We make service robots and sell them through dealers to offices, warehouses and airports. Staff there spend hours carrying parcels, files and refreshments between rooms. They need an indoor delivery robot with four open trays and a touch screen. It drives itself among people, stops beside the recipient and shows which tray to empty.

It travels on carpet, tile and door sills, and drinks get spilled on it. People lean on it and push it. Anyone nearby must be able to stop it. After a stop or a power failure it must stay put on a ramp, yet staff must be able to wheel it away without power. Dealers service it with hand tools. It returns by itself to our existing charging dock.

| Need | Target or limit |
|---|---|
| Volume | 1,000 a year |
| Load | 10 kg a tray, 40 kg in all; a tray's whole load may lie near one side |
| Goods on each tray | 400 × 330 × 160 mm |
| Aisles | Turns round in 700 mm |
| Height | 1,400 mm at most |
| Empty mass | 46 kg, for two people to lift |
| Speed, level floor | At least 1 m/s |
| Floors | 7° ramps, 15 mm sills, fully laden |
| Emergency stop | Within 0.5 m from full speed, laden, level dry floor |
| Use | 10 h a charge, 5 h to recharge |
| Push by hand | 200 N rearward at 0.94 m height without damage |
| Screen | At least 9 inch, centre above 1 m |
| Dock | Two rows of sprung pins, 96 and 130 mm above the floor, each needing a landing 60 mm wide; infrared beacon at 113 mm; 29.2 V, 7.5 A |

The designer's answer:

**What the ramp and the aisle ask**

My mass estimate is 48.5 kg empty. I size for 91 kg laden, which leaves 2.5 kg for the feet that the push still calls for. A 7° ramp then pulls with 91 × 9.81 × sin 7° = 109 N. That figure sets motors, brakes and grip.

The aisle sets the plan. With the drive axle in the middle of a 500 × 550 mm base, the farthest point is the lower corner of the screen housing, about 338 mm away. The robot turns in 676 mm. With driven wheels at the rear castors' place, 178 mm aft, the same corner would be about 505 mm from the axle and the circle just over 1,000 mm. So two driven wheels stand in the middle and a castor at each corner.

**Trays between two uprights**

A single rear column would leave three sides open, but four loads of 100 N at 224 mm would bend its foot with 90 N m all day. Two flat uprights, front and rear, carry the trays at both ends and leave both sides open. The trays also tie the uprights together against a push.

The pitch is 194 mm. Between one rim and the tray above, 184 mm stays free for the 160 mm goods. Each tray is pressed from 2 mm aluminium and lies on two folded steel brackets.

The uprights are extruded in 6063-T6, 198 × 25 mm. One section gives screw ports, thick lands for the tray screws, grooves for light strips and a cable duct.

**Keeping grip under any load**

Driven wheels on springs alone carry the same force empty and laden. At a friction of 0.3 they would need 109 / 0.3 = 363 N of the 476 N empty weight, which leaves only 113 N for the four castors.

I let the load itself press the wheels down. On each side a carriage rocks on a shaft 100 mm ahead of the axle, with the front castor before the shaft and the drive wheel behind it. A lever carries the rear castor, and its nose bears on the carriage's tail. With 100 N on each pivot and trailing castors, the nose passes on 100 × 98/190 = 52 N. The wheel then carries (100 × 56 + 52 × 166)/156 = 91 N of the 200 N. Its own weight and part of a 40 N spring's force come on top, so the drive wheels take about half the total.

The price is a body that can rock. Rear stops, set 2 mm over the rear arms, limit it backward. Forward it nods until rubber buffers meet the front arms.

**Wheels that drive, brake and drop out**

With 15 N of rolling resistance, each 140 mm wheel needs (109 + 15) × 0.07 / 2 = 4.3 N m. A direct-drive hub motor gives 5 N m rated and 13 N m peak. An inline gearmotor would have to share the 80 mm between tyre and battery with the carriage and the brake.

About 230 N rests on each laden wheel, 44 mm outboard of the carriage. That is 10 N m on the hollow, flatted 17 mm axle, whose section modulus is about 400 mm³: 25 MPa, or 76 MPa in a threefold shock, which is low for 42CrMo4. Two 6903 bearings carry each wheel.

Spring-applied brakes close when power fails. They hold 2 × 8 / 0.07 = 229 N, 2.1 times the ramp's pull. Sliding, they give 186 N and stop 91 kg from 1.2 m/s in 1.2² / (2 × 2.04) = 0.35 m. Two pull knobs at the rear release them by cable. With the side panel off and the plug and release cable undone, four screws let wheel, brake and clamp out downward.

**A low chassis and a slot to see through**

The bottom plate is 4 mm aluminium. Steel would keep the weight lower, but it would add 3.0 kg to a robot that is too heavy already. The load comes down through the cover plate and the pivot posts, so the bottom plate's worst case is a tipped robot on its skids. With half the laden weight on two of them, 65 mm inside the end posts, a 60 mm wide strip sees 223 × 65 / 160 = 91 MPa and sags 2.4 mm. The alloy yields at about 190 MPa. Twelve posts join the plate to a 5 mm aluminium cover plate 132 mm above, which carries the electronics. The battery slides out rearward between them.

The lidar looks through a 23 mm slot under the deck. Only four deck posts and a connector cross this slot, all within a raised part of the liner behind the lidar, which leaves about 265° free. The front upright therefore stands 191 mm ahead of the nearest post. With 300 N on it, a 5 mm deck plate alone, 400 mm wide and held level at the posts, would sag 2.4 mm. Two 25 mm square rails cut that to 0.15 mm.

**Covers and brackets at a thousand a year**

Skirt, slot liner and deck cover are large and shallow, so they are thermoformed in ABS with 3° of draft and then routed. The four lower panels, the screen housing, the camera pod and the front stop button's box need bosses and ribs, so they are injection moulded. Plates and brackets are laser-cut. The carriages and levers are milled, because they need seats on several sides. Steel sleeves or shoulder screws take the preload where machine screws clamp plastic covers.

**Power, stop and cables**

The pack is 25.6 V and 25 Ah, or 640 Wh. At an estimated mean draw of 64 W it lasts 10 h. Nickel-plated brass bars, 76 mm wide, meet the dock's pins.

The stop button on the back of the head has two contacts. Each holds its own relay, and either relay cuts the supply of the drives and of both brakes, which then close. Someone in its path sees only the screen, so a second button, wired in series, faces forward from the front upright, 760 mm above the floor. Its body is 30 mm deep and the upright only 20 mm inside, so it stands in a yellow box 38 mm deep. Its tip still stays behind the screen housing's foremost edge.

Motor leads leave through the hollow axles and loop to plugs, so the carriages can rock. One 24-pole connector joins base and deck, and the head's cables climb from it inside the front upright. Rubber collars and foam tape are there to keep spills off the electronics; pouring tests on deck and head must show that they do.

**Building and servicing it**

The hub wheels are built first, then the rockers on the bottom plate, the cover plate, the electronics and the liner. Deck and uprights follow as one group, then the deck cover, trays, head, skirt and panels. The battery and then the rear panel go in last. With the lowest tray out, four bolts and one plug free the whole top.

**Check against the brief**

- **Volume:** the processes suit 1,000 a year; not costed.
- **Load:** a 100 N load 60 mm from the tray's edge overhangs its brackets by 117 mm. The far pair of screws holds 100 × 117/105 = 111 N, an easy load. The tray's sag is to be tested.
- **Goods:** met for 400 × 330 × 160 mm; the floor is about 450 mm wide, with 370 mm between screw heads and 184 mm of height.
- **Aisle:** 676 mm on paper, standing level. That leaves 12 mm a side, which steering error or a forward nod of 1° would use up; to be tested, and the screen housing must move back if the circle passes 700 mm.
- **Height:** met, 1,240 of 1,400 mm.
- **Mass:** missed, about 48.5 kg against 46 kg, even with the bottom plate in aluminium. The feet may add another 2.5 kg, so up to 48.5 + 2.5 − 46 = 5 kg have to be found part by part.
- **Speed:** met, 1.2 m/s against 1 m/s.
- **Ramp:** torque met with centred loads, 4.3 of 5 N m. With all four 60 mm from one edge, the centre of mass lies 40 × 177 / 91 = 78 mm aside, and the wheel there needs 124 × 268 / 380 × 0.07 = 6.1 N m. That is over the rating but under the peak, so the motor's heating on the longest ramp has to be worked out. The friction needed, about 0.3, is to be tested.
- **Sills:** to be tested. The skids clear a 15 mm sill by 5 mm. I expect it to cross at 0.3 to 0.6 m/s, but not from rest against the edge, and it may stall at full speed. So it slows to that range before mapped sills, and when stopped against one it backs off at a crawl for a run-up. The lidar is blind to the rear, so an ultrasonic sensor in the rear panel stops it short of people, also when it backs out of the dock. Its 120° beam spans the base's width from 160 mm behind the panel. Nearer than that, someone beside a corner can go unseen, so the robot says that it will back before it does. That only warns them: sensors for both rear corners have to be added.
- **Emergency stop:** 0.35 m plus the brakes' closing time, which may be 0.12 s at most, if the tyres grip at a friction of 0.4; to be tested. Ramps are driven at 0.6 m/s, because braking downhill takes longer. A load placed well forward makes the body nod; whether it can tip over the front castors has to be worked out. Stopping by itself for people ahead is to be tested too.
- **Holding and moving by hand:** the brakes hold 2.1 times the ramp's pull, but the tyres' grip there is to be tested; both knobs must be pulled to wheel it away.
- **Running time:** 10 h on paper with no reserve for ageing, so a worn pack falls short: the draw must drop or the pack grow; to be tested.
- **Recharging:** 25 / 7.5 = 3.3 h plus the final taper; about 4 h expected if switched off, to be tested. Left on, it uses part of the current, which must be reckoned in.
- **Push:** missed for a braked robot standing free, which with its castors trailing can tip over at about 48.5 × 9.81 × 200/944 = 101 N empty and 184 N laden. The structure is strong enough: the tied uprights take 100 N each, so 70 N m at the foot gives 85 MPa in a 198 mm wide strip of deck plate, or 98 MPa across its four bolt holes, against a yield of about 190 MPa. To keep it standing, feet must spring out behind once it stands braked, reaching over 200 × 944 / (46 × 9.81) = 418 mm from the axle at the target mass, and fold in before it drives off or when the knobs are pulled. Leaning from other sides, the feet's own mass and the risk of their striking or tripping someone have to be worked out.
- **Screen:** met, 10.1 inch against 9, centred at 1,155 mm against 1,000 mm.
- **Dock:** sizes met; bars at 96 and 130 mm, 76 mm wide against 60 mm, receiver at 113 mm. Its return by itself is to be tested.

The model that follows has neither the feet, the corner sensors nor these savings in mass yet, and the robot must not be released without them and the sill routine.

design.py (build123d, millimetres) builds the pieces and their assembly, and ends with product, the parts list, where each made piece names the folder of its shop programs. Part 1 of 4:

FILE: design.py
"""Four-tray indoor delivery robot. It drives toward -y; z is up."""

import functools
from math import asin, atan2, cos, degrees, hypot, radians, sin, sqrt, tan

from build123d import *


# ---- Plan of the base: crowned sides that run into round corners. Every cover and plate is an inset of it.
WIDTH, LENGTH, HEIGHT = 500, 550, 1240
CORNER_R, CROWN = 92, 18
CORNER_X, CORNER_Y = WIDTH / 2 - CORNER_R - CROWN, LENGTH / 2 - CORNER_R - CROWN
CLEAR = {3: 3.4, 4: 4.5, 5: 5.5, 6: 6.6, 8: 9}  # clearance holes by thread
EDGE_BREAK, FINGER = 0.3, 9.5  # chamfer on the cut edges of trays and plates that a hand can reach, and the least opening that gets it
CLINCH = {4: (5.4, 7.9, 2), 5: (6.4, 8.7, 2)}  # self-clinching nuts by thread: hole, body, height
# Where a machine screw holds a plastic piece, its shoulder or a steel sleeve as long as the wall is thick takes the preload
COVER_SCREW_SHOULDER, COVER_SCREW_HEAD, COVER_SCREW_THREAD, COVER_SCREW_HOLE = 5.5, (8.5, 2.4), 5, 5.8  # M4, head and shoulder as DIN 923
SLEEVE_D, SLEEVE_FLANGE, HEAD_SLEEVE_D, SLEEVE_PLAY = 7, (11, 1), 12, 0.1

# ---- Thermoformed covers
FORM_WALL, FORM_DRAFT = 3, 3
SKIRT_Z0, SKIRT_Z1, SKIRT_EDGE_R, SKIRT_FLANGE = 25, 69, 6, 33
SKIRT_SEAM = degrees(atan2(CORNER_Y, CORNER_X))  # two like halves meet in the front right and rear left corners
STRAP_Z, STRAP_H, STRAP_SPAN, STRAP_R, STRAP_BOND = 45, 30, 40, 88, 0.06  # cemented behind each seam, it closes the skirt to a ring
LINER_INSET, LINER_Z0, LINER_KNEE, LINER_Z1, LINER_SLOPE = 14, 190, 197.5, 216, 22.5
LINER_SEAL_T = 3  # foam tape between liner and panels, so that spills run on down the outside
ISLAND_W, ISLAND_Y0, ISLAND_Y1, ISLAND_R, ISLAND_Z, ISLAND_DRAFT = 230, -85, 196, 35, 236, 25
DECK_INSET, DECK_Z0, DECK_Z1, DECK_EDGE_R = 10, 240, 272, 6
SPOT_FACE_D, SPOT_FACE = 10, 0.5  # true seats for the deck cover's screws
HAND_HOLE, BOLT_ACCESS = 80, 20  # capped, under the lowest tray, over the deck's plug and its four bolts

# ---- Lower shell: four moulded panels that meet in the middles of the corners
PANEL_INSET, PANEL_WALL, PANEL_Z0, PANEL_Z1, PANEL_GAP = 9, 3, 71.5, 196, 0.6
PANEL_FLANGE, GROOVE_Z, GROOVE_W, GROOVE_DEEP = 33, 186, 3, 1.2
LUG_W, LUG_T, LUG_RIB, LUG_RISE, LUG_PLAY, LUG_HOLE = 20, 2.4, 1.8, 6, 0.5, 5
END_LUGS = [(-100, -243), (100, -243)]
SIDE_LUGS = [(-130, -216), (0, -226), (130, -216)]  # along the side, and out from the middle
END_PEGS = [(-35, -250), (35, -250)]
SIDE_PEGS = [(-92, -221), (92, -221)]
PEG_HOLE = 9
END_HOLDS, SIDE_HOLDS = [(-58, -249), (58, -249)], [(-108, -219), (108, -219)]  # pads; the front and side panels are screwed to them from below
HOLD_W, HOLD_INSERT_D, HOLD_INSERT_L, HOLD_ACCESS = 12, 5, 5, 10
DOOR_SCREW_Z, DOOR_WELL_D, DOOR_WELL_WALL, DOOR_WELL_FLOOR = 140, 10, 2.5, FORM_WALL  # the rear panel is the battery's door: its two screws go in from outside
PAD_W, PAD_Y, PAD_Z0, PAD_Z1 = 84, -261.8, 84, 178  # flat seat inside both end panels
SONAR_D, SONAR_PITCH, SONAR_Z, SONAR_SCREWS, SONAR_STAND = 14, 26, 165, 58, 7
EYE_D, EYE_Z = 14, 113
CONTACT_L, CONTACT_W, CONTACT_T, CONTACT_Z, CONTACT_STUDS, CONTACT_Y = 76, 12, 2, (96, 130), 52, -264.2
STUD_NUT_T, RING_LUG_T, WAVE_WASHER_T = 2.4, 0.8, 0.5  # a lead's lug is clamped between two nuts, metal on metal
SWITCH_D, SOCKET_D, FUSE_D = 22, 16, 16  # panel holes at the rear
SWITCH_AT, SOCKET_AT, FUSE_AT = (0, 146), (-22, 108), (22, 108)
REAR_SONAR_D, REAR_SONAR_AT = 16, (27, 153)  # its nut stays under the cover plate when the panel is lifted off

# ---- Uprights, light strips and trays
UPRIGHT_W, UPRIGHT_T, UPRIGHT_WALL, UPRIGHT_R = 198, 25, 2.2, 2.5
UPRIGHT_Y, UPRIGHT_Z0, UPRIGHT_Z1, REAR_Z1 = 236.5, 244, 1052, 1044
FRONT_L, REAR_L = UPRIGHT_Z1 - UPRIGHT_Z0, REAR_Z1 - UPRIGHT_Z0
INNER_Y, OUTER_Y = UPRIGHT_Y - UPRIGHT_T / 2, UPRIGHT_Y + UPRIGHT_T / 2
PORTS, PORT_Y, PORT_D, PORT_OUT = (-78, -50, 50, 78), -5, 5, 10.4  # screw ports for M6
RAIL_PAD_W, RAIL_PAD_T = 10, 8  # thick lands inside, for the tray screws
LIGHT_W, LIGHT_LIP, LIGHT_FOOT_W, LIGHT_FOOT_T, LIGHT_PLAY = 12, 1.6, 16, 1.6, 0.2
LIGHT_END_PLAY = 2  # a warm diffuser grows more than its upright
LED_W, LED_T, LED_DEEP, LED_Z0 = 10, 2, 7, 22
UPRIGHT_CABLE_D, UPRIGHT_CABLE_Z, LED_HOLE_D, LED_HOLE_X, LED_HOLE_Z = 20, 12.5, 9, 63, 12
LED_PLUG_AT, LED_PLUG = (58, 160), (7, 14, 4.5)  # each strip's own plug, on the deck plate
CAP_EDGE, CAP_RISE, CAP_WALL, CAP_EDGE_R, CAP_INSIDE_R = 3, 15, 2.2, 2, 1.3
CAP_PIN_D, CAP_PIN_L, CAP_PIN_CORE, CAP_PIN_DRAFT = 4.5, 6.5, 2.5, 0.6  # 0.25 of room all round in each port, for the moulding's scatter
CAP_PIN_Y = PORT_Y + (PORT_D - CAP_PIN_D) / 2  # pressed to the ports' far side, the pins set the cap flush
CAP_SCREW_X, CAP_SCREW_DROP, CAP_SCREW_L = PORTS[1:3], 4, 5  # set screws in the rear face
CAP_SCREW_Y = UPRIGHT_Y - CAP_PIN_Y + CAP_PIN_D / 2 - CAP_SCREW_DROP * tan(radians(CAP_PIN_DRAFT)) + CAP_SCREW_L
TRAY_W, TRAY_L, TRAY_R, TRAY_H, TRAY_T, TRAY_FLARE, TRAY_BEND = 474, 442, 75, 10, 2, 35, 6
TRAY_Z0, TRAY_PITCH, TRAYS = 285, 194, 4
TRAY_Z = [TRAY_Z0 + k * TRAY_PITCH for k in range(TRAYS)]
TRAY_SCREWS, TRAY_SCREW_RISE = 60, 17
TRAY_STEPS = (0, -24, -48)  # spare rows under the upper trays set them lower
TRAY_FIX_X, TRAY_FIX_Y = 45, 190
BRACKET_W, BRACKET_T, BRACKET_LEDGE, BRACKET_RISE = 120, 2.5, 46, 25  # under the trays

# ---- Head and camera pod
HEAD_W, HEAD_H, HEAD_T, HEAD_R, HEAD_EDGE_R, HEAD_WALL, HEAD_DRAFT = 280, 192, 52, 15, 6, 2.5, 2
HEAD_TILT, HEAD_Y, HEAD_Z, HEAD_SPLIT = 25, -275, 1155.5, 22
BEVEL_DEEP, BEVEL_ANGLE, BEVEL_BLENDS = 4, 24, (3, 6)  # round the bezel's face; blends into its side and into its face
HEAD = Pos(0, HEAD_Y, HEAD_Z) * Rot(90 - HEAD_TILT, 0, 0)  # the screen's face is z = 0 of this frame
SCREEN_W, SCREEN_H = 219, 137  # window for a 10.1 inch panel, 217 x 136 active
DISPLAY_W, DISPLAY_H, DISPLAY_T = 232, 150, 7
HEAD_BOSSES = [(sx * 126, sy * 81) for sx in (-1, 1) for sy in (-1, 1)]
FRAME_BOSSES = [(sx * 123, sy * 45) for sx in (-1, 1) for sy in (-1, 1)]
BOSS_D, BOSS_PILOT, TOWER_D, TOWER_TOP = 6.4, 2.3, 8, -10  # the back's screw towers reach up to short bosses in the bezel
HEAD_BOARD_AT, HEAD_BOARD_SIZE, HEAD_BOARD_HOLES, HEAD_BOARD_STAND = (68, 50), (88, 60), (80, 52), 8
STOP_AT, STOP_D = (0, 50), 22  # IEC 60947-5-1 panel hole
STOP_BOX_W, STOP_BOX_DEEP, STOP_BOX_Z, STOP_BOX_BOSSES, STOP_LEAD_X = 64, 38, 760, [(-21, -18), (21, 18)], -10  # the second button, on the front upright
NECK_W, NECK_SCREW_X, NECK_SCREW_Z, NECK_CABLE_D, NECK_CABLE_Y, NECK_BACK = 204, 64, 35, 20, -243, -INNER_Y + 1.5
POD_W, POD_DEEP, POD_Z0, POD_R, POD_DRAFT, POD_NOSE_R = 100, 48, 964, 32, 6, 22
POD_WALL, POD_TOP, POD_BLEND, POD_KNEE_Z, POD_LEAN = 2.5, 1049, 6, 999, 47  # the facet leans back from the knee
POD_LOW_Z = 983
POD_SHUT_OFF = 3.5  # under the neck its top edge falls toward the upright, where the mould's halves shut on each other
POD_WINDOW, POD_WINDOW_Z, POD_LOW_WINDOW = (42, 24), 1020, (36, 16)
POD_BOSS_X, POD_BOSS_Z, POD_BOSS_END, POD_ACCESS_D, POD_CABLE_D, POD_CABLE_Z = 17, 1040, 25, 7, 18, 1018

# ---- Chassis: two aluminium plates on posts
BOTTOM_Z0, BOTTOM_T, BOTTOM_INSET = 32, 4, 12
COVER_Z0, COVER_T, COVER_INSET = 168, 5, 14
BOTTOM_Z1, COVER_Z1 = BOTTOM_Z0 + BOTTOM_T, COVER_Z0 + COVER_T
LUG_Z = COVER_Z1 + LUG_PLAY
DECK_PLATE_T, DECK_PLATE_INSET = 5, 14.5
DECK_PLATE_Z = UPRIGHT_Z0 - DECK_PLATE_T
POST_FLATS, POST_L, POST_THREAD = 13, COVER_Z0 - BOTTOM_Z1, 16
SIDE_POST, END_POST = (198, 98), (100, 224)
POSTS = [(sx * x, y) for x, y in (SIDE_POST, (SIDE_POST[0], -SIDE_POST[1]), (END_POST[0], -END_POST[1])) for sx in (-1, 1)]
REAR_POSTS = [(sx * END_POST[0], END_POST[1]) for sx in (-1, 1)]
DECK_POST_FLATS, DECK_POST_L, DECK_POST_THREAD, DECK_POST_HOLE = 19, DECK_PLATE_Z - COVER_Z1, 20, 24
SKID_D, SKID_H, SKID_FLOOR = 20, 12, 6  # under both ends, 3 above a 17 mm step: they catch a robot that is tipped
RAIL_X, RAIL_SIZE, RAIL_L, RAIL_THREAD = 80, 25, 440, 14
DECK_POST_Y, RAIL_SCREW_Y, DECK_COVER_Y = (-45, 165), (-210, -150, -90, 210), (-110, 110)
DECK_POSTS, RAIL_SCREWS, DECK_COVER_SCREWS = ([(s * RAIL_X, y) for s in (-1, 1) for y in ys] for ys in (DECK_POST_Y, RAIL_SCREW_Y, DECK_COVER_Y))
FOOT_W, FOOT_L, FOOT_H, FOOT_T, FOOT_SCREW_Z, FOOT_SCREWS = 24, 40, 25, 5, 16, (16, 31)
SKIRT_SPACER, SKIRT_SPACER_FLATS, LINER_SPACER = SKIRT_Z1 - FORM_WALL - BOTTOM_Z1, 10, LINER_Z1 - FORM_WALL - COVER_Z1
LINER_SCREWS = [(sx * 182, sy * 100) for sx in (-1, 1) for sy in (-1, 1)]
GROMMET_HOLE, GROMMETS = 25, [(126, 216), (70, -205), (-126, 216)]
MOTOR_SOCKET_D, MOTOR_SOCKETS = 22, [(106, 0), (-106, 0)]
TRUNK_AT, TRUNK_HOLE, TRUNK_SIZE, TRUNK_SCREWS = (0, -35), 54, (14, 44), 30  # the one connector between base and deck
TRUNK_Z = COVER_Z1 + LINER_SPACER
TRUNK_COLLAR_BORE, COLLAR_RISE, COLLAR_GRIP = 50, 3, 1.4  # rubber collars stand up round the trunk and the lidar, against spills
SONAR_NOTCH = (84, 232)
COVER_WINDOWS = [((0, -98), (80, 36)), ((100, -150), (64, 56)), ((180, 0), (44, 96)), ((-180, 0), (44, 96))]  # air rises through them

# ---- Castors
CASTOR_X, CASTOR_Y, CASTOR_H, CASTOR_D, CASTOR_W, CASTOR_TRAIL = 154, 178, 100, 75, 25, 22
CASTOR_PLATE, CASTOR_PLATE_T, CASTOR_BOLTS = 60, 3, 46
CASTOR_OPENING, CASTOR_SWAY, CASTOR_MOUTH = 126, 6, 28  # in the bottom plate: longer toward the pivot, and open toward the corner
SKIRT_RELIEF, PANEL_RELIEF = 124, 116  # in the covers' flanges

# ---- Suspension. On each side a carriage rocks with the drive wheel behind its pivot and the front castor ahead of it, and a spring presses the drive wheel down.
# A lever carries the rear castor. Its nose bears on the carriage's tail, so it can add to the drive wheel's load but never lift it, and its pad damps the rocking.
# The rear stops let the levers rise 1.3 degrees, which limits how far the body rocks back.
TRACK, TYRE_D, TYRE_W = 380, 140, 44
AXLE_Z = TYRE_D / 2
ROCKER_X, ROCKER_W = 132, 28
DROOP, BUMP, LEVER_DROP, LEVER_RISE = 5, 4.5, 5.9, 1.3  # degrees of the carriage and of the lever
PIVOT_D, PIVOT_Z, FRONT_PIVOT_Y, REAR_PIVOT_Y, PIVOT_BOSS = 16, 60, -100, 102, 14
ARM_T, ARM_ROOT_Y, ARM_ROOT_W, ARM_SEAT_Y, ARM_SCREW_Y, ARM_THREAD = 10, 66, 34, 116, (76, 106), 18
ARM_TOP = CASTOR_H + ARM_T
CARRIAGE_Z0, CARRIAGE_KNEE, CARRIAGE_STEP, CARRIAGE_TAIL, TAIL_Z = -7, -50, -16, 24, 22  # from the axle
NOSE_Y, NOSE_TIP, NOSE_KNEE, NOSE_ROOT = 10, -2, 34, 60
NOSE_PAD_D, NOSE_PAD_H, NOSE_PAD_R, NOSE_PAD_STUD = 20, 8, 12, 8
NOSE_Z = AXLE_Z + TAIL_Z + NOSE_PAD_H
CLAMP_W, CLAMP_L, CLAMP_T, CLAMP_SCREWS, CLAMP_THREAD = 30, 66, 15, (7.5, 16), 16
BUSH_D, BUSH_BORE, BUSH_FLANGE_D, BUSH_FLANGE_T, BUSH_GAP, BUSH_L = 20, 16.03, 26, 2, 0.04, ROCKER_W + 0.5  # bonded: a press fit would close the bore
PIVOT_POST, PIVOT_SET_SCREW, END_PLAY = (20, 30), 8, 0.2
PIVOT_POST_X = ROCKER_X - ROCKER_W / 2 - BUSH_FLANGE_T - PIVOT_POST[0] / 2
PIVOT_POSTS = [(s * PIVOT_POST_X, y) for y in (FRONT_PIVOT_Y, REAR_PIVOT_Y) for s in (1, -1)]
SHAFT_L, SHAFT_THREAD, SHAFT_WASHER = 2 * (ROCKER_X - ROCKER_W / 2 + BUSH_L + END_PLAY), 18, (8.4, 24, 2)  # ISO 7093 washer
SEAT_D, SEAT_T, SEAT_SLEEVE_D, SEAT_SLEEVE, SEAT_BORE, SEAT_THREAD = 23, 3, 15.4, 8, 12.4, 8
SPRING_Y, SPRING_Z0 = -30, CASTOR_H + SEAT_T  # on the carriages: the springs keep the tyres gripping when the trays are empty
SPRING_D, SPRING_WIRE, SPRING_COILS, SPRING_FREE, SPRING_FITTED = 20, 2, 11, 78, COVER_Z0 - SEAT_T - SPRING_Z0  # 2.5 N/mm, 41 N as drawn
SPRINGS = [(s * ROCKER_X, SPRING_Y) for s in (1, -1)]
BUFFER_D, BUFFER_H, BUFFER_STUD, BUFFER_SPACER, NOSE_BUFFER_Y = 20, 15, 16, 35, 37
BUFFERS = [(s * x, y) for s in (1, -1) for x, y in ((CASTOR_X, -CASTOR_Y), (ROCKER_X, NOSE_BUFFER_Y))]  # over the front arm and the lever's nose
REAR_STOP_X, REAR_STOP_GAP, LOCK_NUT_T = 168, 2, 3  # the same buffer, screwed down to this gap on a level floor and locked
REAR_STOPS = [(s * REAR_STOP_X, CASTOR_Y) for s in (1, -1)]
WHEEL_WELL = [(110, 37, 5), (142, 37, 5), (142, 52, 5), (160, 52, 5), (160, 76, 8), (217, 76, 8)]  # clamp, brake and wheel come out downward as one

# ---- Hub wheel, direct drive
AXLE_D, AXLE_END, AXLE_FLATS, AXLE_BORE, AXLE_BORE_END = 16.98, -76, 14.6, 9, 0
FLATS_Z, FLAT_LENGTHS = ROCKER_X - TRACK / 2, {-1: ROCKER_W + 0.2, 1: CLAMP_W + 0.4}  # the upper flat for the carriage, the lower for the clamp
CLAMP_Z = -AXLE_FLATS / 2 - CLAMP_T  # from the axle
BEARING_BORE, BEARING_D, BEARING_W, BEARING_Z = 17, 30, 7, 13  # 6903: 17 x 30 x 7
SHOULDER_Z = BEARING_Z - 0.1  # the inner rings are bonded where the covers put them, so the stack cannot preload the balls
BEARING_SEAT = BEARING_D - 0.012  # M7: the outer ring turns under the load, so it has the press fit
SHOULDER_D, COLLAR_D, COLLAR_Z, STATOR_BORE, STATOR_Z0, STATOR_Z1, STATOR_FLAT = 20, 25, 2, 22, 4, 12, 9.5
LEAD_SLOT_W, LEAD_SLOT_Z0, LEAD_SLOT_Z1, LEAD_SLOT_R = 8.6, -12, 1, 2.5
MOTOR_LEADS = [(4.5, -1.7, (-22.6, 6)), (3, 2.3, (-18, 2.4))]  # phases, and Hall sensors with encoder: diameter, y, and the x and z where each begins
LEAD_KNEE, BEND = (0.5, -12.2), 3.2  # every cable bends to 3.2 diameters
STATOR_D, MAGNET_BORE, RIM_BORE, RIM_D, RIM_W = 91, 92, 102, 116, 36
ROTOR_W, RIM_SHOULDER_BORE = 28, 99  # the rotor stops on a shoulder in the rim, 2 clear of both covers
HUB_SCREW_PCD, HUB_SCREWS, HUB_THREAD = 109, 6, 8
HUB_FACE, HUB_PILOT, HUB_BOSS_D, HUB_LIP_D, HUB_LIP_T = 22, 2, 40, 26, 1.5
HUB_PLAY = 0.08  # H8/f7: the covers' pilots in the rim
SEAL_D, SEAL_W = 28, 5  # shaft seal 17 x 28 x 5
HOLDING_D, HOLDING_T, HOLDING_PCD, HOLDING_DROP, HOLDING_THREAD = 94, 19, 60, 30, 9  # enclosed spring-applied brake; two screws below the axle hold it to the clamp
HOLDING_Z0 = FLATS_Z + CLAMP_W / 2
CAM_Z, CAM_T, CAM_ARM, CAM_TURN, CAM_ANCHOR = 9, 3, 58, 15, 32  # its release lever works either way, so one brake serves both sides
SQUARE, SQUARE_R, SQUARE_Z0, SQUARE_Z1 = 34, 8, 25.5, 33.5  # on the inner cover's boss; it drives the brake's disc, which slides on it

# ---- Hand release: two knobs stand out through the rear panel. Pulled and twisted, each holds its brake off by a cable
RELEASE_X, RELEASE_Y, RELEASE_Z, RELEASE_PULL = TRACK / 2 + HOLDING_Z0 + CAM_Z, 222, 145, 15
RELEASE_D, RELEASE_THREAD, RELEASE_L, RELEASE_KNOB_L, WIRE_HOLE = 20, 12, 26, 11, 2.5
RELEASE_BRACKET_W, RELEASE_BRACKET_T, RELEASE_FOOT, RELEASE_LEG, RELEASE_SCREWS = 28, 2, 22, 36, (7, 14)
PANEL_LIFT = 4  # a panel lifts off its studs before it comes away

# ---- Battery, boards and sensors in the base
BATTERY, BATTERY_Y, BATTERY_Z, BATTERY_PLAY = (176, 300, 86), 20, 75, 0.6  # the pack slides out rearward, over the skirt
HANDLE, HANDLE_Z, BATTERY_PLUG, BATTERY_PLUG_AT, BATTERY_HOOD = (90, 30, 10), 62, (18, 44), (72, 53), 10  # on the pack's rear face
FOAM_SIZE, FOAM_Y, FOAM_FREE = (100, 40), 40, 10  # over the pack, squeezed to 7
BOX_T, BOX_Y0, BOX_Y1, BOX_WALL, BOX_TAB_W = 1.5, -140, 182, 28, 100  # from the pack's middle
BOX_STRAP_W, BOX_STRAP_Y, BOX_FOOT, BOX_SCREW_X = 40, (-60, 120), 111, 102
RETAINER_W, RETAINER_T, RETAINER_FOOT, RETAINER_H, RETAINER_SCREWS = 110, 2, 30, 24, (40, 19)
SPEAKER_Y, SPEAKER_SIZE, SPEAKER_SCREWS = 205, 52, 21
LIDAR_AT, LIDAR_BODY, LIDAR_HEAD_D, LIDAR_TOP, LIDAR_SCREWS = (0, -165), 60, 56, 236, (20, 35)
DRIVER_AT, DRIVER_SIZE, DRIVER_SCREWS = (0, 75), (97, 126, 31), (36, 69)
COMPUTER_AT, COMPUTER_SIZE, COMPUTER_SCREWS = (-96, -160), (96, 72, 30), (36, 41)
CONTACTOR_AT, CONTACTOR_SIZE, CONTACTOR_SCREWS = (135, 150), 32, 22
BUS_FUSE_AT, BUS_FUSE_SIZE = (135, 102), (12, 24, 22)
FLANGE_T, BOARD_T, STANDOFF_L, STANDOFF_D = 2, 1.6, 12, 4.2
BOARD_Z = COVER_Z0 + STANDOFF_L
POWER_AT, POWER_SIZE, POWER_SCREWS = (162, 0), (76, 136), (33, 63)
MOTION_AT, MOTION_SIZE, MOTION_SCREWS = (-162, 0), (76, 136), (33, 63)
BRAKE_AT, BRAKE_SIZE, BRAKE_SCREWS = (-146, 152), (76, 88), (33, 39)
BRAKE_PLUGS = {"contactor": (31, 21), "supply": (30, 6), "driver": (31, -9), "left": (31, -21.5), "stop": (19.5, -37), "right": (3, -37), "motion": (-16, -37)}
POWER_PLUGS = {"supply": (-14, 58), "socket": (12, 58), "cord": (30, 8), "pack": (30, 24), "brake": (-29, 38), "dock": (12, -58), "computer": (-14, -58), "head": (-29, -38),
               "motion": (-29, -14)}
MOTION_PLUGS = {"supply": (30, 41), "driver": (30, 22), "computer": (-14, -58), "sonar": (12, -58), "eye": (30, -42), "brake": (-29, 36), "pack": (-16, 38),
                "light 1": (30, 6), "light 2": (30, -14), "light 3": (8, 58), "light 4": (-12, 58), "rear sonar": (-29, 8)}

# ---- Brackets in the head and pod
NECK_BRACKET_W, NECK_BRACKET_T, NECK_BRACKET_FOOT, NECK_BRACKET_H = 180, 2, 33, 44
FRAME_SIZE, FRAME_WINDOW, FRAME_T = (258, 104), (150, 56), 1
CAMERA_SIZE, CAMERA_SCREWS, CAMERA_BEND_Z, CAMERA_LOW = (40, 22, 16), 12, 1007, 16
CAMERA_BRACKET_W, CAMERA_BRACKET_T, CAMERA_LEG, CAMERA_PLUG_D = 46, 1.5, 27, 8
PANE_T, PANE, LOW_PANE = 1.5, (46, 28), (40, 27)  # smoked acrylic that passes the cameras' infrared


# ======== Shared outlines

def plan_arcs():
    """The eight arcs of the plan, anticlockwise from the front: centre, radius, first angle, span."""
    end, side = ((CROWN**2 + c**2) / (2 * CROWN) for c in (CORNER_X, CORNER_Y))
    a, b = degrees(asin(CORNER_X / end)), degrees(asin(CORNER_Y / side))
    half = [((0, end - CORNER_Y - CROWN), end + CORNER_R, -90 - a, 2 * a), ((CORNER_X, -CORNER_Y), CORNER_R, -90 + a, 90 - a - b),
            ((CORNER_X + CROWN - side, 0), side + CORNER_R, -b, 2 * b), ((CORNER_X, CORNER_Y), CORNER_R, b, 90 - a - b)]
    return half + [((-x, -y), r, first + 180, span) for (x, y), r, first, span in half]


def plan(inset):
    with BuildSketch() as outline:
        with BuildLine():
            for centre, radius, first, span in plan_arcs():
                CenterArc(centre, radius - inset, first, span)
        make_face()
    return outline.sketch


def rounded(points):
    """A polygon of (x, y) corners; a third number rounds that corner."""
    with BuildSketch() as outline:
        with BuildLine():
            Polyline([p[:2] for p in points], close=True)
        make_face()
        for x, y, radius in (p for p in points if len(p) == 3):
            fillet(outline.vertices().sort_by_distance((x, y, 0))[0], radius)
    face = outline.sketch.face()
    return face if face.normal_at().Z > 0 else -face


def swept(profile, arcs):
    """A profile of (inset, z) carried along arcs of the plan."""
    with BuildPart() as band:
        for (x, y), radius, first, span in arcs:
            out = Vector(cos(radians(first)), sin(radians(first)))
            with BuildSketch(Plane(Vector(x, y) + out * radius, x_dir=-out, z_dir=Vector(-out.Y, out.X))):
                add(profile)
            revolve(axis=Axis((x, y, 0), (0, 0, 1)), revolution_arc=span)
    return band.part


def dome(edge):
    """A solid on the plan, whose edge runs up through the given (inset, z) points to a flat top."""
    middle, z0, z1 = CORNER_R - 20, edge[0][1], edge[-1][1]
    with BuildPart() as solid:
        add(swept(rounded([*edge, (middle, z1), (middle, z0)]), plan_arcs()))
        with BuildSketch(Plane.XY.offset(z0)):
            add(plan(middle))
        extrude(amount=z1 - z0)
    return solid.part


def tub(w, h, r, z0, z1, draft, edge=0, at=(0, 0)):
    """A rounded block that is w x h at z0 and narrows toward z1, where its edge is rounded."""
    with BuildPart() as block:
        with BuildSketch(Plane((*at, z0), x_dir=(1, 0, 0), z_dir=(0, 0, 1 if z1 > z0 else -1))):
            RectangleRounded(w, h, r)
        extrude(amount=abs(z1 - z0), taper=draft)
        if edge:
            fillet(block.faces().sort_by(Axis.Z)[-1 if z1 > z0 else 0].edges(), edge)
    return block.part


def peg(d, z0, z1, draft=1):
    """A round boss or core pin, d across at z0, that narrows toward z1."""
    small = d / 2 - abs(z1 - z0) * tan(radians(draft))
    return Solid.make_cone(d / 2, small, abs(z1 - z0), Plane((0, 0, z0), z_dir=(0, 0, 1 if z1 > z0 else -1)))


def rod(d, start, end):
    """A cylinder from one point to another."""
    way = Vector(end) - Vector(start)
    return Solid.make_cylinder(d / 2, way.length, Plane(start, z_dir=way))


def brick(x0, x1, y0, y1, z0, z1):
    return Solid.make_box(abs(x1 - x0), abs(y1 - y0), abs(z1 - z0), Plane((min(x0, x1), min(y0, y1), min(z0, z1))))


def both(*points):
    """The points and their mirror images across x = 0."""
    return [(s * x, y) for x, y in points for s in (-1, 1)]


def four(x, y):
    return [(-x, -y), (x, -y), (x, y), (-x, y)]


def turned_to(points, angle):
    c, s = cos(radians(angle)), sin(radians(angle))
    return [(x * c - y * s, x * s + y * c) for x, y in points]


def round_base(end, side):
    """Points given for the front panel and for a side panel, all round the base."""
    return end + turned_to(side, 90) + turned_to(end, 180) + turned_to(side, 270)


# ======== Covers of the base

def formed_edge(inset, z0, z1, radius, wall, below):
    lean = tan(radians(FORM_DRAFT))
    return [(inset + wall - below * lean, z0 - below), (inset + wall + (z1 - wall - z0) * lean, z1 - wall, radius - wall)]


def skirt_body(wall=0, below=0):
    return dome(formed_edge(0, SKIRT_Z0, SKIRT_Z1, SKIRT_EDGE_R, wall, below))


def skirt_holes():
    rows = (SLEEVE_D + SLEEVE_PLAY, round_base(END_PEGS, SIDE_PEGS)), (COVER_SCREW_HOLE, round_base(END_HOLDS, SIDE_HOLDS))
    return [((x, y), d) for d, spots in rows for x, y in turned_to(spots, -SKIRT_SEAM) if y > 0]


def skirt_opening():
    with BuildSketch() as opening:
        add(plan(SKIRT_FLANGE))
        with Locations(four(CASTOR_X, CASTOR_Y)):
            Circle(SKIRT_RELIEF / 2)
    return opening.sketch


def make_skirt():
    """One half, with the seam along x."""
    with BuildPart() as skirt:
        add(skirt_body(), rotation=(0, 0, -SKIRT_SEAM))
        add(skirt_body(FORM_WALL, 1), rotation=(0, 0, -SKIRT_SEAM), mode=Mode.SUBTRACT)
        with BuildSketch(Plane.XY.offset(SKIRT_Z1)):
            add(skirt_opening(), rotation=-SKIRT_SEAM)
            for at, d in skirt_holes():
                with Locations(at):
                    Circle(d / 2)
        extrude(amount=-2 * FORM_WALL, mode=Mode.SUBTRACT)
        add(brick(-LENGTH, LENGTH, -LENGTH, PANEL_GAP / 2, 0, DECK_Z0), mode=Mode.SUBTRACT)
    return skirt.part


def make_skirt_strap():
    """A strip that is bent hot to the inside of the skirt's corner. It starts along x, and curls upward."""
    with BuildPart() as strap:
        with BuildSketch(Plane.YZ):
            Rectangle(STRAP_H, FORM_WALL, align=(Align.CENTER, Align.MIN))
        revolve(axis=Axis((0, 0, STRAP_R), (0, -1, 0)), revolution_arc=STRAP_SPAN)
    return strap.part


def strap_seat():
    """Lays the strap's middle on the leaning wall, across the seam."""
    wall = hypot(CORNER_X, CORNER_Y) + CORNER_R - FORM_WALL - (STRAP_Z - SKIRT_Z0) * tan(radians(FORM_DRAFT))
    return Rot(0, 0, SKIRT_SEAM) * Pos(wall, 0, STRAP_Z) * Rot(0, -90 - FORM_DRAFT, 0) * Pos(0, 0, STRAP_R + STRAP_BOND) * Rot(0, 0, 90) * Rot(0, STRAP_SPAN / 2, 0) * Pos(0, 0, -STRAP_R)


def liner_body(wall=0, below=0):
    lean, slope = tan(radians(FORM_DRAFT)), (LINER_Z1 - LINER_KNEE) / LINER_SLOPE
    drop = wall * (sqrt(1 + slope**2) - slope)
    knee = LINER_INSET + (LINER_KNEE - LINER_Z0) * lean
    length, spread = ISLAND_Y1 - ISLAND_Y0, wall / cos(radians(ISLAND_DRAFT)) - (wall + 2) * tan(radians(ISLAND_DRAFT))
    with BuildPart() as body:
        add(dome([(LINER_INSET + wall - below * lean, LINER_Z0 - below), (knee + wall - drop * lean, LINER_KNEE - drop, 7 - wall),
                  (knee + LINER_SLOPE + wall * (sqrt(1 + slope**2) - 1) / slope, LINER_Z1 - wall, 8 - wall)]))
        add(tub(ISLAND_W - 2 * spread, length - 2 * spread, ISLAND_R - spread, LINER_Z1 - wall - 2, ISLAND_Z - wall, ISLAND_DRAFT, 7 - wall,
                (0, (ISLAND_Y0 + ISLAND_Y1) / 2)))
        fillet(body.faces().filter_by(Plane.XY).filter_by_position(Axis.Z, LINER_Z1 - wall - 0.1, LINER_Z1 - wall + 0.1)[0].inner_wires()[0].edges(), 4 + wall)
    return body.part


def liner_holes():
    return [(LIDAR_AT, LIDAR_HEAD_D + 4), (TRUNK_AT, TRUNK_HOLE), *((at, DECK_POST_HOLE) for at in DECK_POSTS), *((at, COVER_SCREW_HOLE) for at in LINER_SCREWS)]


def make_liner():
    """The floor of the lidar slot. Its island hides the deck posts and the trunk connector."""
    with BuildPart() as liner:
        add(liner_body())
        add(liner_body(FORM_WALL, 1), mode=Mode.SUBTRACT)
        with BuildSketch(Plane.XY.offset(LINER_Z0)):
            for at, d in liner_holes():
                with Locations(at):
                    Circle(d / 2)
        extrude(amount=ISLAND_Z, mode=Mode.SUBTRACT)
    return liner.part


def deck_body(wall=0, below=0):
    return dome(formed_edge(DECK_INSET, DECK_Z0, DECK_Z1, DECK_EDGE_R, wall, below))


def deck_openings():
    with BuildSketch() as openings:
        with Locations((0, -UPRIGHT_Y), (0, UPRIGHT_Y)):
            RectangleRounded(UPRIGHT_W + 1.2, UPRIGHT_T + 1.2, UPRIGHT_R + 0.6)
        for spots, d in ((DECK_POSTS, BOLT_ACCESS), ([TRUNK_AT], HAND_HOLE)):
            with Locations(spots):
                Circle(d / 2)
    return openings.sketch


def make_deck_cover():
    with BuildPart() as cover:
        add(deck_body())
        add(deck_body(FORM_WALL, 1), mode=Mode.SUBTRACT)
        with BuildSketch(Plane.XY.offset(DECK_Z1)):
            add(deck_openings())
            with Locations(DECK_COVER_SCREWS):
                Circle(COVER_SCREW_HOLE / 2)
        extrude(amount=-2 * FORM_WALL, mode=Mode.SUBTRACT)
        with Locations([(x, y, DECK_Z1) for x, y in DECK_COVER_SCREWS]):
            Cylinder(SPOT_FACE_D / 2, 2 * SPOT_FACE, mode=Mode.SUBTRACT)
    return cover.part


def panel_arcs(side):
    """The arcs of the front panel, or of a side panel turned to face -y, from one corner's middle to the next."""
    before, middle, after = [plan_arcs()[k] for k in ((1, 2, 3) if side else (7, 0, 1))]
    turn, gap = -90 * side, degrees(PANEL_GAP / 2 / CORNER_R)
    span = 45 - middle[3] / 2 - gap
    (c0, c1, c2) = turned_to([before[0], middle[0], after[0]], turn)
    return [(c0, CORNER_R, -135 + gap, span), (c1, middle[1], -90 - middle[3] / 2, middle[3]), (c2, CORNER_R, -90 + middle[3] / 2, span)]


def panel_blank(side):
    """A panel with its groove, bottom flange and lugs. It stands on two pads; the flange drops over the skirt's screw heads, the lugs over studs in the cover plate."""
    out, inside, lean = PANEL_INSET, PANEL_INSET + PANEL_WALL, 0.45
    profile = rounded([(out, PANEL_Z0), (PANEL_FLANGE, PANEL_Z0 + lean), (PANEL_FLANGE, PANEL_Z0 + PANEL_WALL - lean), (inside, PANEL_Z0 + PANEL_WALL, 1.2),
                       (inside, PANEL_Z1), (out, PANEL_Z1, 1.8), (out, GROOVE_Z + GROOVE_W / 2), (out + GROOVE_DEEP, GROOVE_Z + GROOVE_W / 4),
                       (out + GROOVE_DEEP, GROOVE_Z - GROOVE_W / 4), (out, GROOVE_Z - GROOVE_W / 2)])
    with BuildPart() as fixing:
        for x, y in SIDE_LUGS if side else END_LUGS:
            with BuildSketch(Plane.XZ.offset(-y + 20)):
                with Locations((x, LUG_Z + (LUG_T + 0.1) / 2)):
                    Rectangle(LUG_W + 0.6, LUG_T + 0.3)
            extrude(amount=-28, taper=0.6)
            for s in (-1, 1):
                with BuildSketch(Plane.XZ.offset(-y + 20)):
                    with Locations((x + s * (LUG_W / 2 - 2), LUG_Z + 1)):
                        Rectangle(LUG_RIB + 0.5, LUG_RISE + 5, align=(Align.CENTER, Align.MIN))
                with BuildSketch(Plane.XZ.offset(-y - 6)):
                    with Locations((x + s * (LUG_W / 2 - 2), LUG_Z + 1)):
                        Rectangle(LUG_RIB - 0.4, LUG_T, align=(Align.CENTER, Align.MIN))
                loft()
        for x, y in SIDE_HOLDS if side else END_HOLDS:
            with BuildSketch(Plane.XZ.offset(-y + 20)):
                with Locations((x, SKIRT_Z1 - 0.05)):
                    Rectangle(HOLD_W, HOLD_INSERT_L - 0.5, align=(Align.CENTER, Align.MIN))
            extrude(amount=-26, taper=0.6)
        add(panel_room(side, PANEL_INSET + 2), mode=Mode.INTERSECT)
    with BuildPart() as panel:
        add(swept(profile, panel_arcs(side)))
        with Locations([(x, y, PANEL_Z0) for x, y in turned_to(four(CASTOR_X, CASTOR_Y), -90 * side) if y < 0]):
            Cylinder(PANEL_RELIEF / 2, 4 * PANEL_WALL, mode=Mode.SUBTRACT)
        add(fixing.part)
    return panel.part


def panel_holes(side, inserts=True):
    """Holes drilled in the lugs, the flange and the pads after moulding."""
    rows = zip((SIDE_LUGS, SIDE_PEGS, SIDE_HOLDS) if side else (END_LUGS, END_PEGS, END_HOLDS * inserts), (LUG_HOLE, PEG_HOLE, HOLD_INSERT_D),
               ((LUG_Z + LUG_T, -1), (PANEL_Z0, 1), (SKIRT_Z1, 1)))
    return [((x, y, z - 0.5 * way), (0, 0, way), d, HOLD_INSERT_L + 2, False) for spots, d, (z, way) in rows for x, y in spots]


def drilled_panel(moulding, side, inserts=True):
    with BuildPart() as panel:
        add(moulding)
        add(drills(panel_holes(side, inserts)), mode=Mode.SUBTRACT)
    return panel.part


def panel_room(side, inset):
    with BuildPart() as room:
        with BuildSketch():
            add(plan(inset), rotation=-90 * side)
        extrude(amount=DECK_Z0)
    return room.part


@functools.cache
def end_panel_blank():
    with BuildPart() as pad:
        with BuildSketch(Plane.XZ.offset(-PAD_Y + 3)):
            with Locations((0, (PAD_Z0 + PAD_Z1) / 2)):
                RectangleRounded(PAD_W + 6, PAD_Z1 - PAD_Z0 + 6, 8)
        extrude(amount=-3, taper=45)
        add(panel_room(0, PANEL_INSET + 2), mode=Mode.INTERSECT)
    with BuildPart() as panel:
        add(panel_blank(0))
        add(pad.part)
    return panel.part


def on_pad(x, z):
    """A frame on the flat seat inside an end panel, with its z pointing into the base."""
    return Pos(x, PAD_Y, z) * Rot(-90, 0, 0)


def front_panel_moulding():
    with BuildPart() as panel:
        add(end_panel_blank())
        for s in (-1, 1):
            add(on_pad(s * SONAR_SCREWS / 2, SONAR_Z) * peg(BOSS_D, -1, SONAR_STAND))
            add(on_pad(s * SONAR_SCREWS / 2, SONAR_Z) * peg(BOSS_PILOT + 0.1, SONAR_STAND, -1.5, 0.5), mode=Mode.SUBTRACT)
            add(on_pad(s * SONAR_PITCH / 2, SONAR_Z) * peg(SONAR_D + 0.6, -6, 1), mode=Mode.SUBTRACT)
        add(on_pad(0, EYE_Z) * peg(EYE_D + 0.5, -6, 1), mode=Mode.SUBTRACT)
        for z in CONTACT_Z:
            with BuildSketch(Plane.XZ.offset(-CONTACT_Y + 3)):
                with Locations((0, z)):
                    SlotOverall(CONTACT_L + 0.9, CONTACT_W + 0.9)
            extrude(amount=-3, taper=3, mode=Mode.SUBTRACT)
            for s in (-1, 1):
                add(on_pad(s * CONTACT_STUDS / 2, z) * peg(CLEAR[3] + 0.1, -3, 1), mode=Mode.SUBTRACT)
    return panel.part


def door_seats():
    """Frames where the rear panel's two screw wells stand on the rear posts, z pointing into the base."""
    return [Pos(x, POST_FLATS / -2 - y, DOOR_SCREW_Z) * Rot(-90, 0, 0) for x, y in REAR_POSTS]


def rear_panel_moulding():
    deep = END_POST[1] + POST_FLATS / 2 + PAD_Y
    with BuildPart() as towers:
        with Locations(door_seats()):
            add(peg(DOOR_WELL_D + 2 * DOOR_WELL_WALL, deep, 0))
        add(panel_room(0, PANEL_INSET + 2), mode=Mode.INTERSECT)
    with BuildPart() as panel:
        add(end_panel_blank())
        add(towers.part)
        fillet(panel.edges(Select.NEW), PANEL_WALL / 2)
        with Locations(door_seats()):
            add(peg(DOOR_WELL_D, deep, -DOOR_WELL_FLOOR), mode=Mode.SUBTRACT)
            add(peg(COVER_SCREW_HOLE + 0.1, 1, -DOOR_WELL_FLOOR - 1), mode=Mode.SUBTRACT)
        with Locations([on_pad(s * RELEASE_X, RELEASE_Z - PANEL_LIFT / 2) for s in (-1, 1)]):
            add(tub(RELEASE_D + 2.5, RELEASE_D + 2.5 + PANEL_LIFT, RELEASE_D / 2 + 1, 8, 26, 1), mode=Mode.SUBTRACT)
        for at, d in ((SWITCH_AT, SWITCH_D), (SOCKET_AT, SOCKET_D), (FUSE_AT, FUSE_D), (REAR_SONAR_AT, REAR_SONAR_D)):
            add(on_pad(*at) * peg(d + 0.5, -6, 1), mode=Mode.SUBTRACT)
            add(on_pad(*at) * peg(d + 7.5, -6, CONTACT_Y - PAD_Y, 5), mode=Mode.SUBTRACT)
    return panel.part


def make_front_panel():
    return drilled_panel(front_panel_moulding(), 0)


def make_rear_panel():
    return drilled_panel(rear_panel_moulding(), 0, inserts=False)


def make_side_panel():
    return drilled_panel(panel_blank(1), 1)


# ======== Uprights and trays

def upright_section():
    """The extruded section. Its +y face looks at the trays."""
    edge, lip, foot = UPRIGHT_W / 2, LIGHT_LIP, LIGHT_FOOT_T + 2 * LIGHT_PLAY
    with BuildSketch() as section:
        RectangleRounded(UPRIGHT_W, UPRIGHT_T, UPRIGHT_R)
        with BuildSketch(mode=Mode.SUBTRACT) as hollow:
            RectangleRounded(UPRIGHT_W - 2 * (LED_DEEP + UPRIGHT_WALL), UPRIGHT_T - 2 * UPRIGHT_WALL, 1.5)
            for x in PORTS:
                with Locations((x, PORT_Y)):
                    Circle(PORT_OUT / 2, mode=Mode.SUBTRACT)
                    Rectangle(PORT_D, UPRIGHT_T, align=(Align.CENTER, Align.MAX), mode=Mode.SUBTRACT)
                    Circle(PORT_D / 2)
                    Rectangle(PORT_D / 2, PORT_OUT / 2 + 1, align=(Align.CENTER, Align.MIN))
            with Locations(both((TRAY_SCREWS / 2, UPRIGHT_T / 2))):
                RectangleRounded(RAIL_PAD_W, 2 * RAIL_PAD_T, 1.5, mode=Mode.SUBTRACT)
        for s in (-1, 1):
            with Locations((s * edge, 0)):
                Rectangle(2 * (lip + foot), LIGHT_W + 2 * LIGHT_PLAY, mode=Mode.SUBTRACT)
                Rectangle(2 * LED_DEEP, LED_W + 1, mode=Mode.SUBTRACT)
            with Locations((s * (edge - lip - foot / 2), 0)):
                Rectangle(foot, LIGHT_FOOT_W + 2 * LIGHT_PLAY, mode=Mode.SUBTRACT)
    return section.sketch


def upright_rows():
    """Heights of the tapped M5 rows above the upright's foot."""
    rows = [z + step for z in TRAY_Z[1:] for step in TRAY_STEPS] + TRAY_Z[:1]
    return [FOOT_SCREW_Z, *sorted(z + TRAY_SCREW_RISE - UPRIGHT_Z0 for z in rows)]


def upright_holes(front):
    """Each drilled hole: mouth, direction, diameter as finished, depth, tapped or not."""
    face, edge = UPRIGHT_T / 2, UPRIGHT_W / 2
    holes = [((s * TRAY_SCREWS / 2, face, z), (0, -1, 0), 5, RAIL_PAD_T + 3, True) for z in upright_rows() for s in (-1, 1)]
    holes += [((x, PORT_Y, 0), (0, 0, 1), 6, 20, True) for x in PORTS]
    holes += [((s * LED_HOLE_X, face, LED_HOLE_Z), (0, -1, 0), LED_HOLE_D, 4, False) for s in (-1, 1)]
    holes += [((s * (edge - LED_DEEP), 0, LED_HOLE_Z), (-s, 0, 0), LED_HOLE_D, 4, False) for s in (-1, 1)]
    if front:
        holes += [((x, PORT_Y, FRONT_L), (0, 0, -1), 6, 20, True) for x in PORTS]
        holes += [((0, face, UPRIGHT_CABLE_Z), (0, -1, 0), UPRIGHT_CABLE_D, 4, False)]
        holes += [((0, -face, POD_CABLE_Z - UPRIGHT_Z0), (0, 1, 0), POD_CABLE_D, 4, False)]
        holes += [((STOP_LEAD_X, -face, STOP_BOX_Z - UPRIGHT_Z0), (0, 1, 0), LED_HOLE_D, 4, False)]
        holes += [((x, side * face, STOP_BOX_Z + z - UPRIGHT_Z0), (0, -side, 0), d, 4, False) for side, d in ((1, POD_ACCESS_D), (-1, CLEAR[3])) for x, z in STOP_BOX_BOSSES]
        holes += [((x, side * face, POD_BOSS_Z - UPRIGHT_Z0), (0, -side, 0), d, 4, False) for side, d in ((1, POD_ACCESS_D), (-1, CLEAR[3])) for x in (-POD_BOSS_X, POD_BOSS_X)]
    else:
        holes += [((x, -face, REAR_L - CAP_SCREW_DROP), (0, 1, 0), 3, CAP_SCREW_L + 1, True) for x in CAP_SCREW_X]
    return holes


def upright(front):
    with BuildPart() as post:
        with BuildSketch():
            add(upright_section())
        extrude(amount=FRONT_L if front else REAR_L)
        add(drills(upright_holes(front)), mode=Mode.SUBTRACT)
    return post.part


def make_front_upright():
    return upright(True)


def make_rear_upright():
    return upright(False)


def diffuser_section():
    """Its lit face lies at x = 0, flush with the upright's edge."""
    step = LIGHT_LIP + LIGHT_PLAY
    half = [(0, LIGHT_W / 2), (-step, LIGHT_W / 2), (-step, LIGHT_FOOT_W / 2), (-step - LIGHT_FOOT_T, LIGHT_FOOT_W / 2),
            (-step - LIGHT_FOOT_T, LIGHT_W / 2 - LIGHT_FOOT_T), (-step, LIGHT_W / 2 - LIGHT_FOOT_T)]
    return half + [(x, -y) for x, y in reversed(half)]


def diffuser(length):
    with BuildPart() as strip:
        with BuildSketch():
            add(rounded(diffuser_section()))
        extrude(amount=length)
    return strip.part


def make_front_diffuser():
    return diffuser(FRONT_L - LIGHT_END_PLAY)


def make_rear_diffuser():
    return diffuser(REAR_L - LIGHT_END_PLAY)


def cap_body(wall=0):
    half = UPRIGHT_W / 2
    radius = (half**2 + (CAP_RISE - CAP_EDGE)**2) / (2 * (CAP_RISE - CAP_EDGE))
    with BuildPart() as body:
        add(tub(UPRIGHT_W - 2 * wall, UPRIGHT_T - 2 * wall, CAP_INSIDE_R if wall else UPRIGHT_R, -bool(wall), CAP_RISE + 1, 1.5))
        add(rod(2 * (radius - wall), (0, -UPRIGHT_T, CAP_RISE - radius), (0, UPRIGHT_T, CAP_RISE - radius)), mode=Mode.INTERSECT)
        fillet(body.faces().sort_by(Axis.Z)[-1].edges(), wall / 2 if wall else CAP_EDGE_R)
    return body.part

def make_cap():
    """The arched cap of the rear upright. Its four pins stand in the screw ports, where two set screws hold them."""
    with BuildPart() as pins:
        with Locations([(x, CAP_PIN_Y) for x in PORTS]):
            add(peg(CAP_PIN_D + 2 * CAP_RISE * tan(radians(CAP_PIN_DRAFT)), CAP_RISE, -CAP_PIN_L, CAP_PIN_DRAFT))
        add(brick(-UPRIGHT_W, UPRIGHT_W, -UPRIGHT_T, UPRIGHT_T, -CAP_PIN_L - 1, 0).fuse(cap_body(CAP_WALL / 2)), mode=Mode.INTERSECT)
    with BuildPart() as cap:
        add(cap_body())
        add(cap_body(CAP_WALL), mode=Mode.SUBTRACT)
        add(pins.part)
        fillet(cap.edges(Select.NEW), CAP_WALL / 4)
        for x in PORTS:
            with Locations((x, CAP_PIN_Y)):
                add(peg(CAP_PIN_CORE, -CAP_PIN_L, CAP_RISE - CAP_WALL - (CAP_RISE - CAP_EDGE) * (2 * x / UPRIGHT_W)**2 - 0.3, CAP_PIN_DRAFT), mode=Mode.SUBTRACT)
    return cap.part


def tray_body(wall=0, above=0):
    """The tray's underside as a solid, or with a wall its upper side, carried on above the rim."""
    grow = above * tan(radians(TRAY_FLARE)) - wall / cos(radians(TRAY_FLARE))
    return tub(TRAY_W + 2 * grow, TRAY_L + 2 * grow, TRAY_R + grow, TRAY_H + above, wall, TRAY_FLARE, TRAY_BEND + TRAY_T - wall)


def make_tray():
    """The trimmed rim's outer edge is broken before it is coated."""
    with BuildPart() as tray:
        add(tray_body())
        add(tray_body(TRAY_T, 1), mode=Mode.SUBTRACT)
        with Locations(four(TRAY_FIX_X, TRAY_FIX_Y)):
            Cylinder(CLEAR[5] / 2, 3 * TRAY_T, mode=Mode.SUBTRACT)
    return tray.part


# ======== Head and pod

def bezel_body(wall=0):
    slope = radians(BEVEL_ANGLE)
    knee = BEVEL_DEEP + wall * (1 / cos(slope) - tan(slope))
    inset = wall + (HEAD_SPLIT - knee) * tan(radians(HEAD_DRAFT))
    with BuildPart() as body:
        add(tub(HEAD_W - 2 * wall, HEAD_H - 2 * wall, HEAD_R - wall, -HEAD_SPLIT, -knee, HEAD_DRAFT))
        add(tub(HEAD_W - 2 * inset, HEAD_H - 2 * inset, HEAD_R - inset, -knee, -wall, 90 - BEVEL_ANGLE))
        for z, blend in zip((-knee, -wall), BEVEL_BLENDS):
            fillet(body.edges().filter_by_position(Axis.Z, z - 0.01, z + 0.01), blend - wall)
    return body.part


def head_lip(play, deep):
    """The tongue that locates the bezel in the head's back."""
    inset = HEAD_WALL / 2 - play
    return tub(HEAD_W - 2 * inset, HEAD_H - 2 * inset, HEAD_R - inset, -HEAD_SPLIT, -HEAD_SPLIT - deep, HEAD_DRAFT)


def make_bezel():
    with BuildPart() as bezel:
        add(bezel_body())
        add(head_lip(-0.05, 2))
        add(bezel_body(HEAD_WALL), mode=Mode.SUBTRACT)
        add(tub(HEAD_W - 2 * HEAD_WALL, HEAD_H - 2 * HEAD_WALL, HEAD_R - HEAD_WALL, -HEAD_SPLIT, -HEAD_SPLIT - 3, 0), mode=Mode.SUBTRACT)
        add(tub(SCREEN_W + 4.2, SCREEN_H + 4.2, 3.5, 1, -HEAD_WALL - 0.1, 30), mode=Mode.SUBTRACT)
        for spots, end in ((HEAD_BOSSES, TOWER_TOP), (FRAME_BOSSES, -HEAD_WALL - DISPLAY_T)):
            with Locations(spots):
                add(peg(BOSS_D + 0.3, -HEAD_WALL + 1, end, 0.75))
                add(peg(BOSS_PILOT + 0.15, end, -HEAD_WALL + 0.5, 0.5), mode=Mode.SUBTRACT)
    return bezel.part


def head_back_body(wall=0):
    """The head's back with the neck wedge that sits level on the front upright."""
    rear, floor = NECK_BACK - wall, UPRIGHT_Z1 + wall
    corners = [(HEAD_Y + 5, floor), (rear, floor, 4 - wall), (rear, HEAD_Z + 5), (HEAD_Y + 5, floor + 30)]
    with BuildPart() as wedge:
        with BuildSketch(Plane(HEAD.inverse() * Plane.YZ.location)):
            add(rounded(corners))
        extrude(amount=NECK_W, both=True)
        add(tub(NECK_W + 1 - 2 * wall, 2 * HEAD_H, 5, -HEAD_T + 12, -2 * HEAD_T, 1), mode=Mode.INTERSECT)
        if wall:
            cheeks = wedge.faces().sort_by(Axis.X)
            fillet([e for k in (0, -1) for e in cheeks[k].edges() if e.center().Z < -HEAD_T], HEAD_WALL / 2)
    with BuildPart() as body:
        add(tub(HEAD_W - 2 * wall, HEAD_H - 2 * wall, HEAD_R - wall, -HEAD_SPLIT, -HEAD_T + wall, HEAD_DRAFT, HEAD_EDGE_R - wall))
        add(wedge.part)
        if not wall:
            fillet(body.edges(Select.NEW), HEAD_WALL / 2)
    return body.part


def neck_holes():
    """Holes drilled in the neck, in the robot's frame: mouth, direction, diameter."""
    floor = [((x, -UPRIGHT_Y + PORT_Y, UPRIGHT_Z1), (0, 0, 1), HEAD_SLEEVE_D + SLEEVE_PLAY) for x in PORTS] + [((0, NECK_CABLE_Y, UPRIGHT_Z1), (0, 0, 1), NECK_CABLE_D)]
    return floor + [((s * NECK_SCREW_X, NECK_BACK, UPRIGHT_Z1 + NECK_SCREW_Z), (0, -1, 0), SLEEVE_D + SLEEVE_PLAY) for s in (-1, 1)]


def head_board_spots():
    return [(HEAD_BOARD_AT[0] + x, HEAD_BOARD_AT[1] + y) for x, y in four(HEAD_BOARD_HOLES[0] / 2, HEAD_BOARD_HOLES[1] / 2)]


def head_back_moulding():
    floor = -HEAD_T + HEAD_WALL
    with BuildPart() as back:
        add(head_back_body())
        add(head_back_body(HEAD_WALL), mode=Mode.SUBTRACT)
        add(head_lip(0.1, 2.3), mode=Mode.SUBTRACT)
        with Locations(HEAD_BOSSES):
            add(peg(TOWER_D + 4, floor - 1, TOWER_TOP))
            fillet(back.edges(Select.NEW), HEAD_WALL / 2)
            add(peg(TOWER_D + 0.1, -HEAD_T - 1, TOWER_TOP - HEAD_WALL), mode=Mode.SUBTRACT)
            add(peg(CLEAR[3], TOWER_TOP - HEAD_WALL - 1, TOWER_TOP + 1), mode=Mode.SUBTRACT)
        with Locations(head_board_spots()):
            add(peg(BOSS_D, floor - 1, floor + HEAD_BOARD_STAND))
            fillet(back.edges(Select.NEW), HEAD_WALL / 4)
            add(peg(BOSS_PILOT + 0.1, floor + HEAD_BOARD_STAND, floor - 0.5, 0.5), mode=Mode.SUBTRACT)
        with Locations(STOP_AT):
            add(peg(STOP_D + 0.5, -HEAD_T - 1, floor + 1), mode=Mode.SUBTRACT)
        with Locations((-HEAD_BOARD_AT[0], HEAD_BOARD_AT[1])), GridLocations(9, 1, 7, 1):
            add(tub(3.4, 44, 1.5, -HEAD_T - 1, floor + 1, 3), mode=Mode.SUBTRACT)
    return back.part


def make_head_back():
    with BuildPart() as back:
        add(head_back_moulding())
        for at, way, d in neck_holes():
            add(HEAD.inverse() * rod(d, Vector(at) - Vector(way), Vector(at) + Vector(way) * (HEAD_WALL + 0.5)), mode=Mode.SUBTRACT)
    return back.part


def pod_facet():
    """A frame in the middle of the window in the pod's slanted underside, z outward."""
    return Pos(0, -POD_DEEP + (POD_KNEE_Z - POD_LOW_Z) * tan(radians(POD_LEAN)), POD_LOW_Z) * Rot(90 + POD_LEAN, 0, 0)


def pod_body(wall=0):
    """The pod as a solid that runs on above the head's underside; y = 0 is the upright's face."""
    tall, facet = 3 * POD_DEEP + 20, Plane(pod_facet() * Pos(0, 0, -wall))
    with BuildPart() as body:
        add(Pos(0, 0, POD_Z0 + tall / 2) * Rot(90, 0, 0) * tub(POD_W - 2 * wall, tall - 2 * wall, POD_R - wall, 0, POD_DEEP - wall, POD_DRAFT, POD_NOSE_R - wall))
        split(bisect_by=facet, keep=Keep.BOTTOM)
        fillet(body.faces().filter_by(facet)[0].edges(), POD_BLEND - wall)
    return body.part


def head_underside():
    """All that lies above the pod's top edge, which follows the head with a gap."""
    low = (HEAD * Pos(0, -HEAD_H / 2 - 0.6, -HEAD_SPLIT)).position
    y, rise = low.Y + OUTER_Y, tan(radians(HEAD_TILT - HEAD_DRAFT / 2))
    knee = y + (low.Z - POD_TOP) / rise
    with BuildPart() as above:
        with BuildSketch(Plane.YZ):
            add(rounded([(5, POD_TOP - (5 - knee) * tan(radians(POD_SHUT_OFF))), (knee, POD_TOP), (y - 20, low.Z + 20 * rise), (y - 20, HEAD_Z + 20), (5, HEAD_Z + 20)]))
        extrude(amount=UPRIGHT_W / 2, both=True)
    return above.part


def make_pod():
    front = POD_DEEP
    with BuildPart() as pod:
        add(pod_body())
        add(pod_body(POD_WALL), mode=Mode.SUBTRACT)
        add(head_underside(), mode=Mode.SUBTRACT)
        for (w, h), z in ((POD_WINDOW, POD_WINDOW_Z), (POD_LOW_WINDOW, POD_LOW_Z)):
            add(Pos(0, 0, z) * Rot(90, 0, 0) * tub(w + 0.5, h + 0.5, 3, front + 1, 10, 1), mode=Mode.SUBTRACT)
        for s in (-1, 1):
            with Locations(Pos(s * POD_BOSS_X, 0, POD_BOSS_Z) * Rot(90, 0, 0)):
                add(peg(8, front - 1.5, POD_BOSS_END + 1.5, 0.75))
                add(peg(4, POD_BOSS_END + 1.5, front - POD_WALL, 0.5), mode=Mode.SUBTRACT)
    return pod.part


def make_stop_box():
    """It stands on the front upright's face, z = 0, and gives the forward stop button its depth. Two screws reach it from inside the upright."""
    floor = STOP_BOX_DEEP - HEAD_WALL
    with BuildPart() as box:
        add(tub(STOP_BOX_W, STOP_BOX_W, 10, 0, STOP_BOX_DEEP, HEAD_DRAFT, 4))
        add(tub(STOP_BOX_W - 2 * HEAD_WALL, STOP_BOX_W - 2 * HEAD_WALL, 10 - HEAD_WALL, 0, floor, HEAD_DRAFT, 4 - HEAD_WALL), mode=Mode.SUBTRACT)
        with Locations(STOP_BOX_BOSSES):
            add(peg(9, floor + 1, 0, 0.75))
            add(peg(4, 0, floor, 0.5), mode=Mode.SUBTRACT)
        add(peg(STOP_D + 0.5, STOP_BOX_DEEP + 1, floor - 1), mode=Mode.SUBTRACT)
    return box.part


# ======== Chassis

def about(centre, points):
    return [(centre[0] + x, centre[1] + y) for x, y in points]


def panel_holds():
    """The screws of the front and side panels."""
    return END_HOLDS + turned_to(SIDE_HOLDS, 90) + turned_to(SIDE_HOLDS, 270)
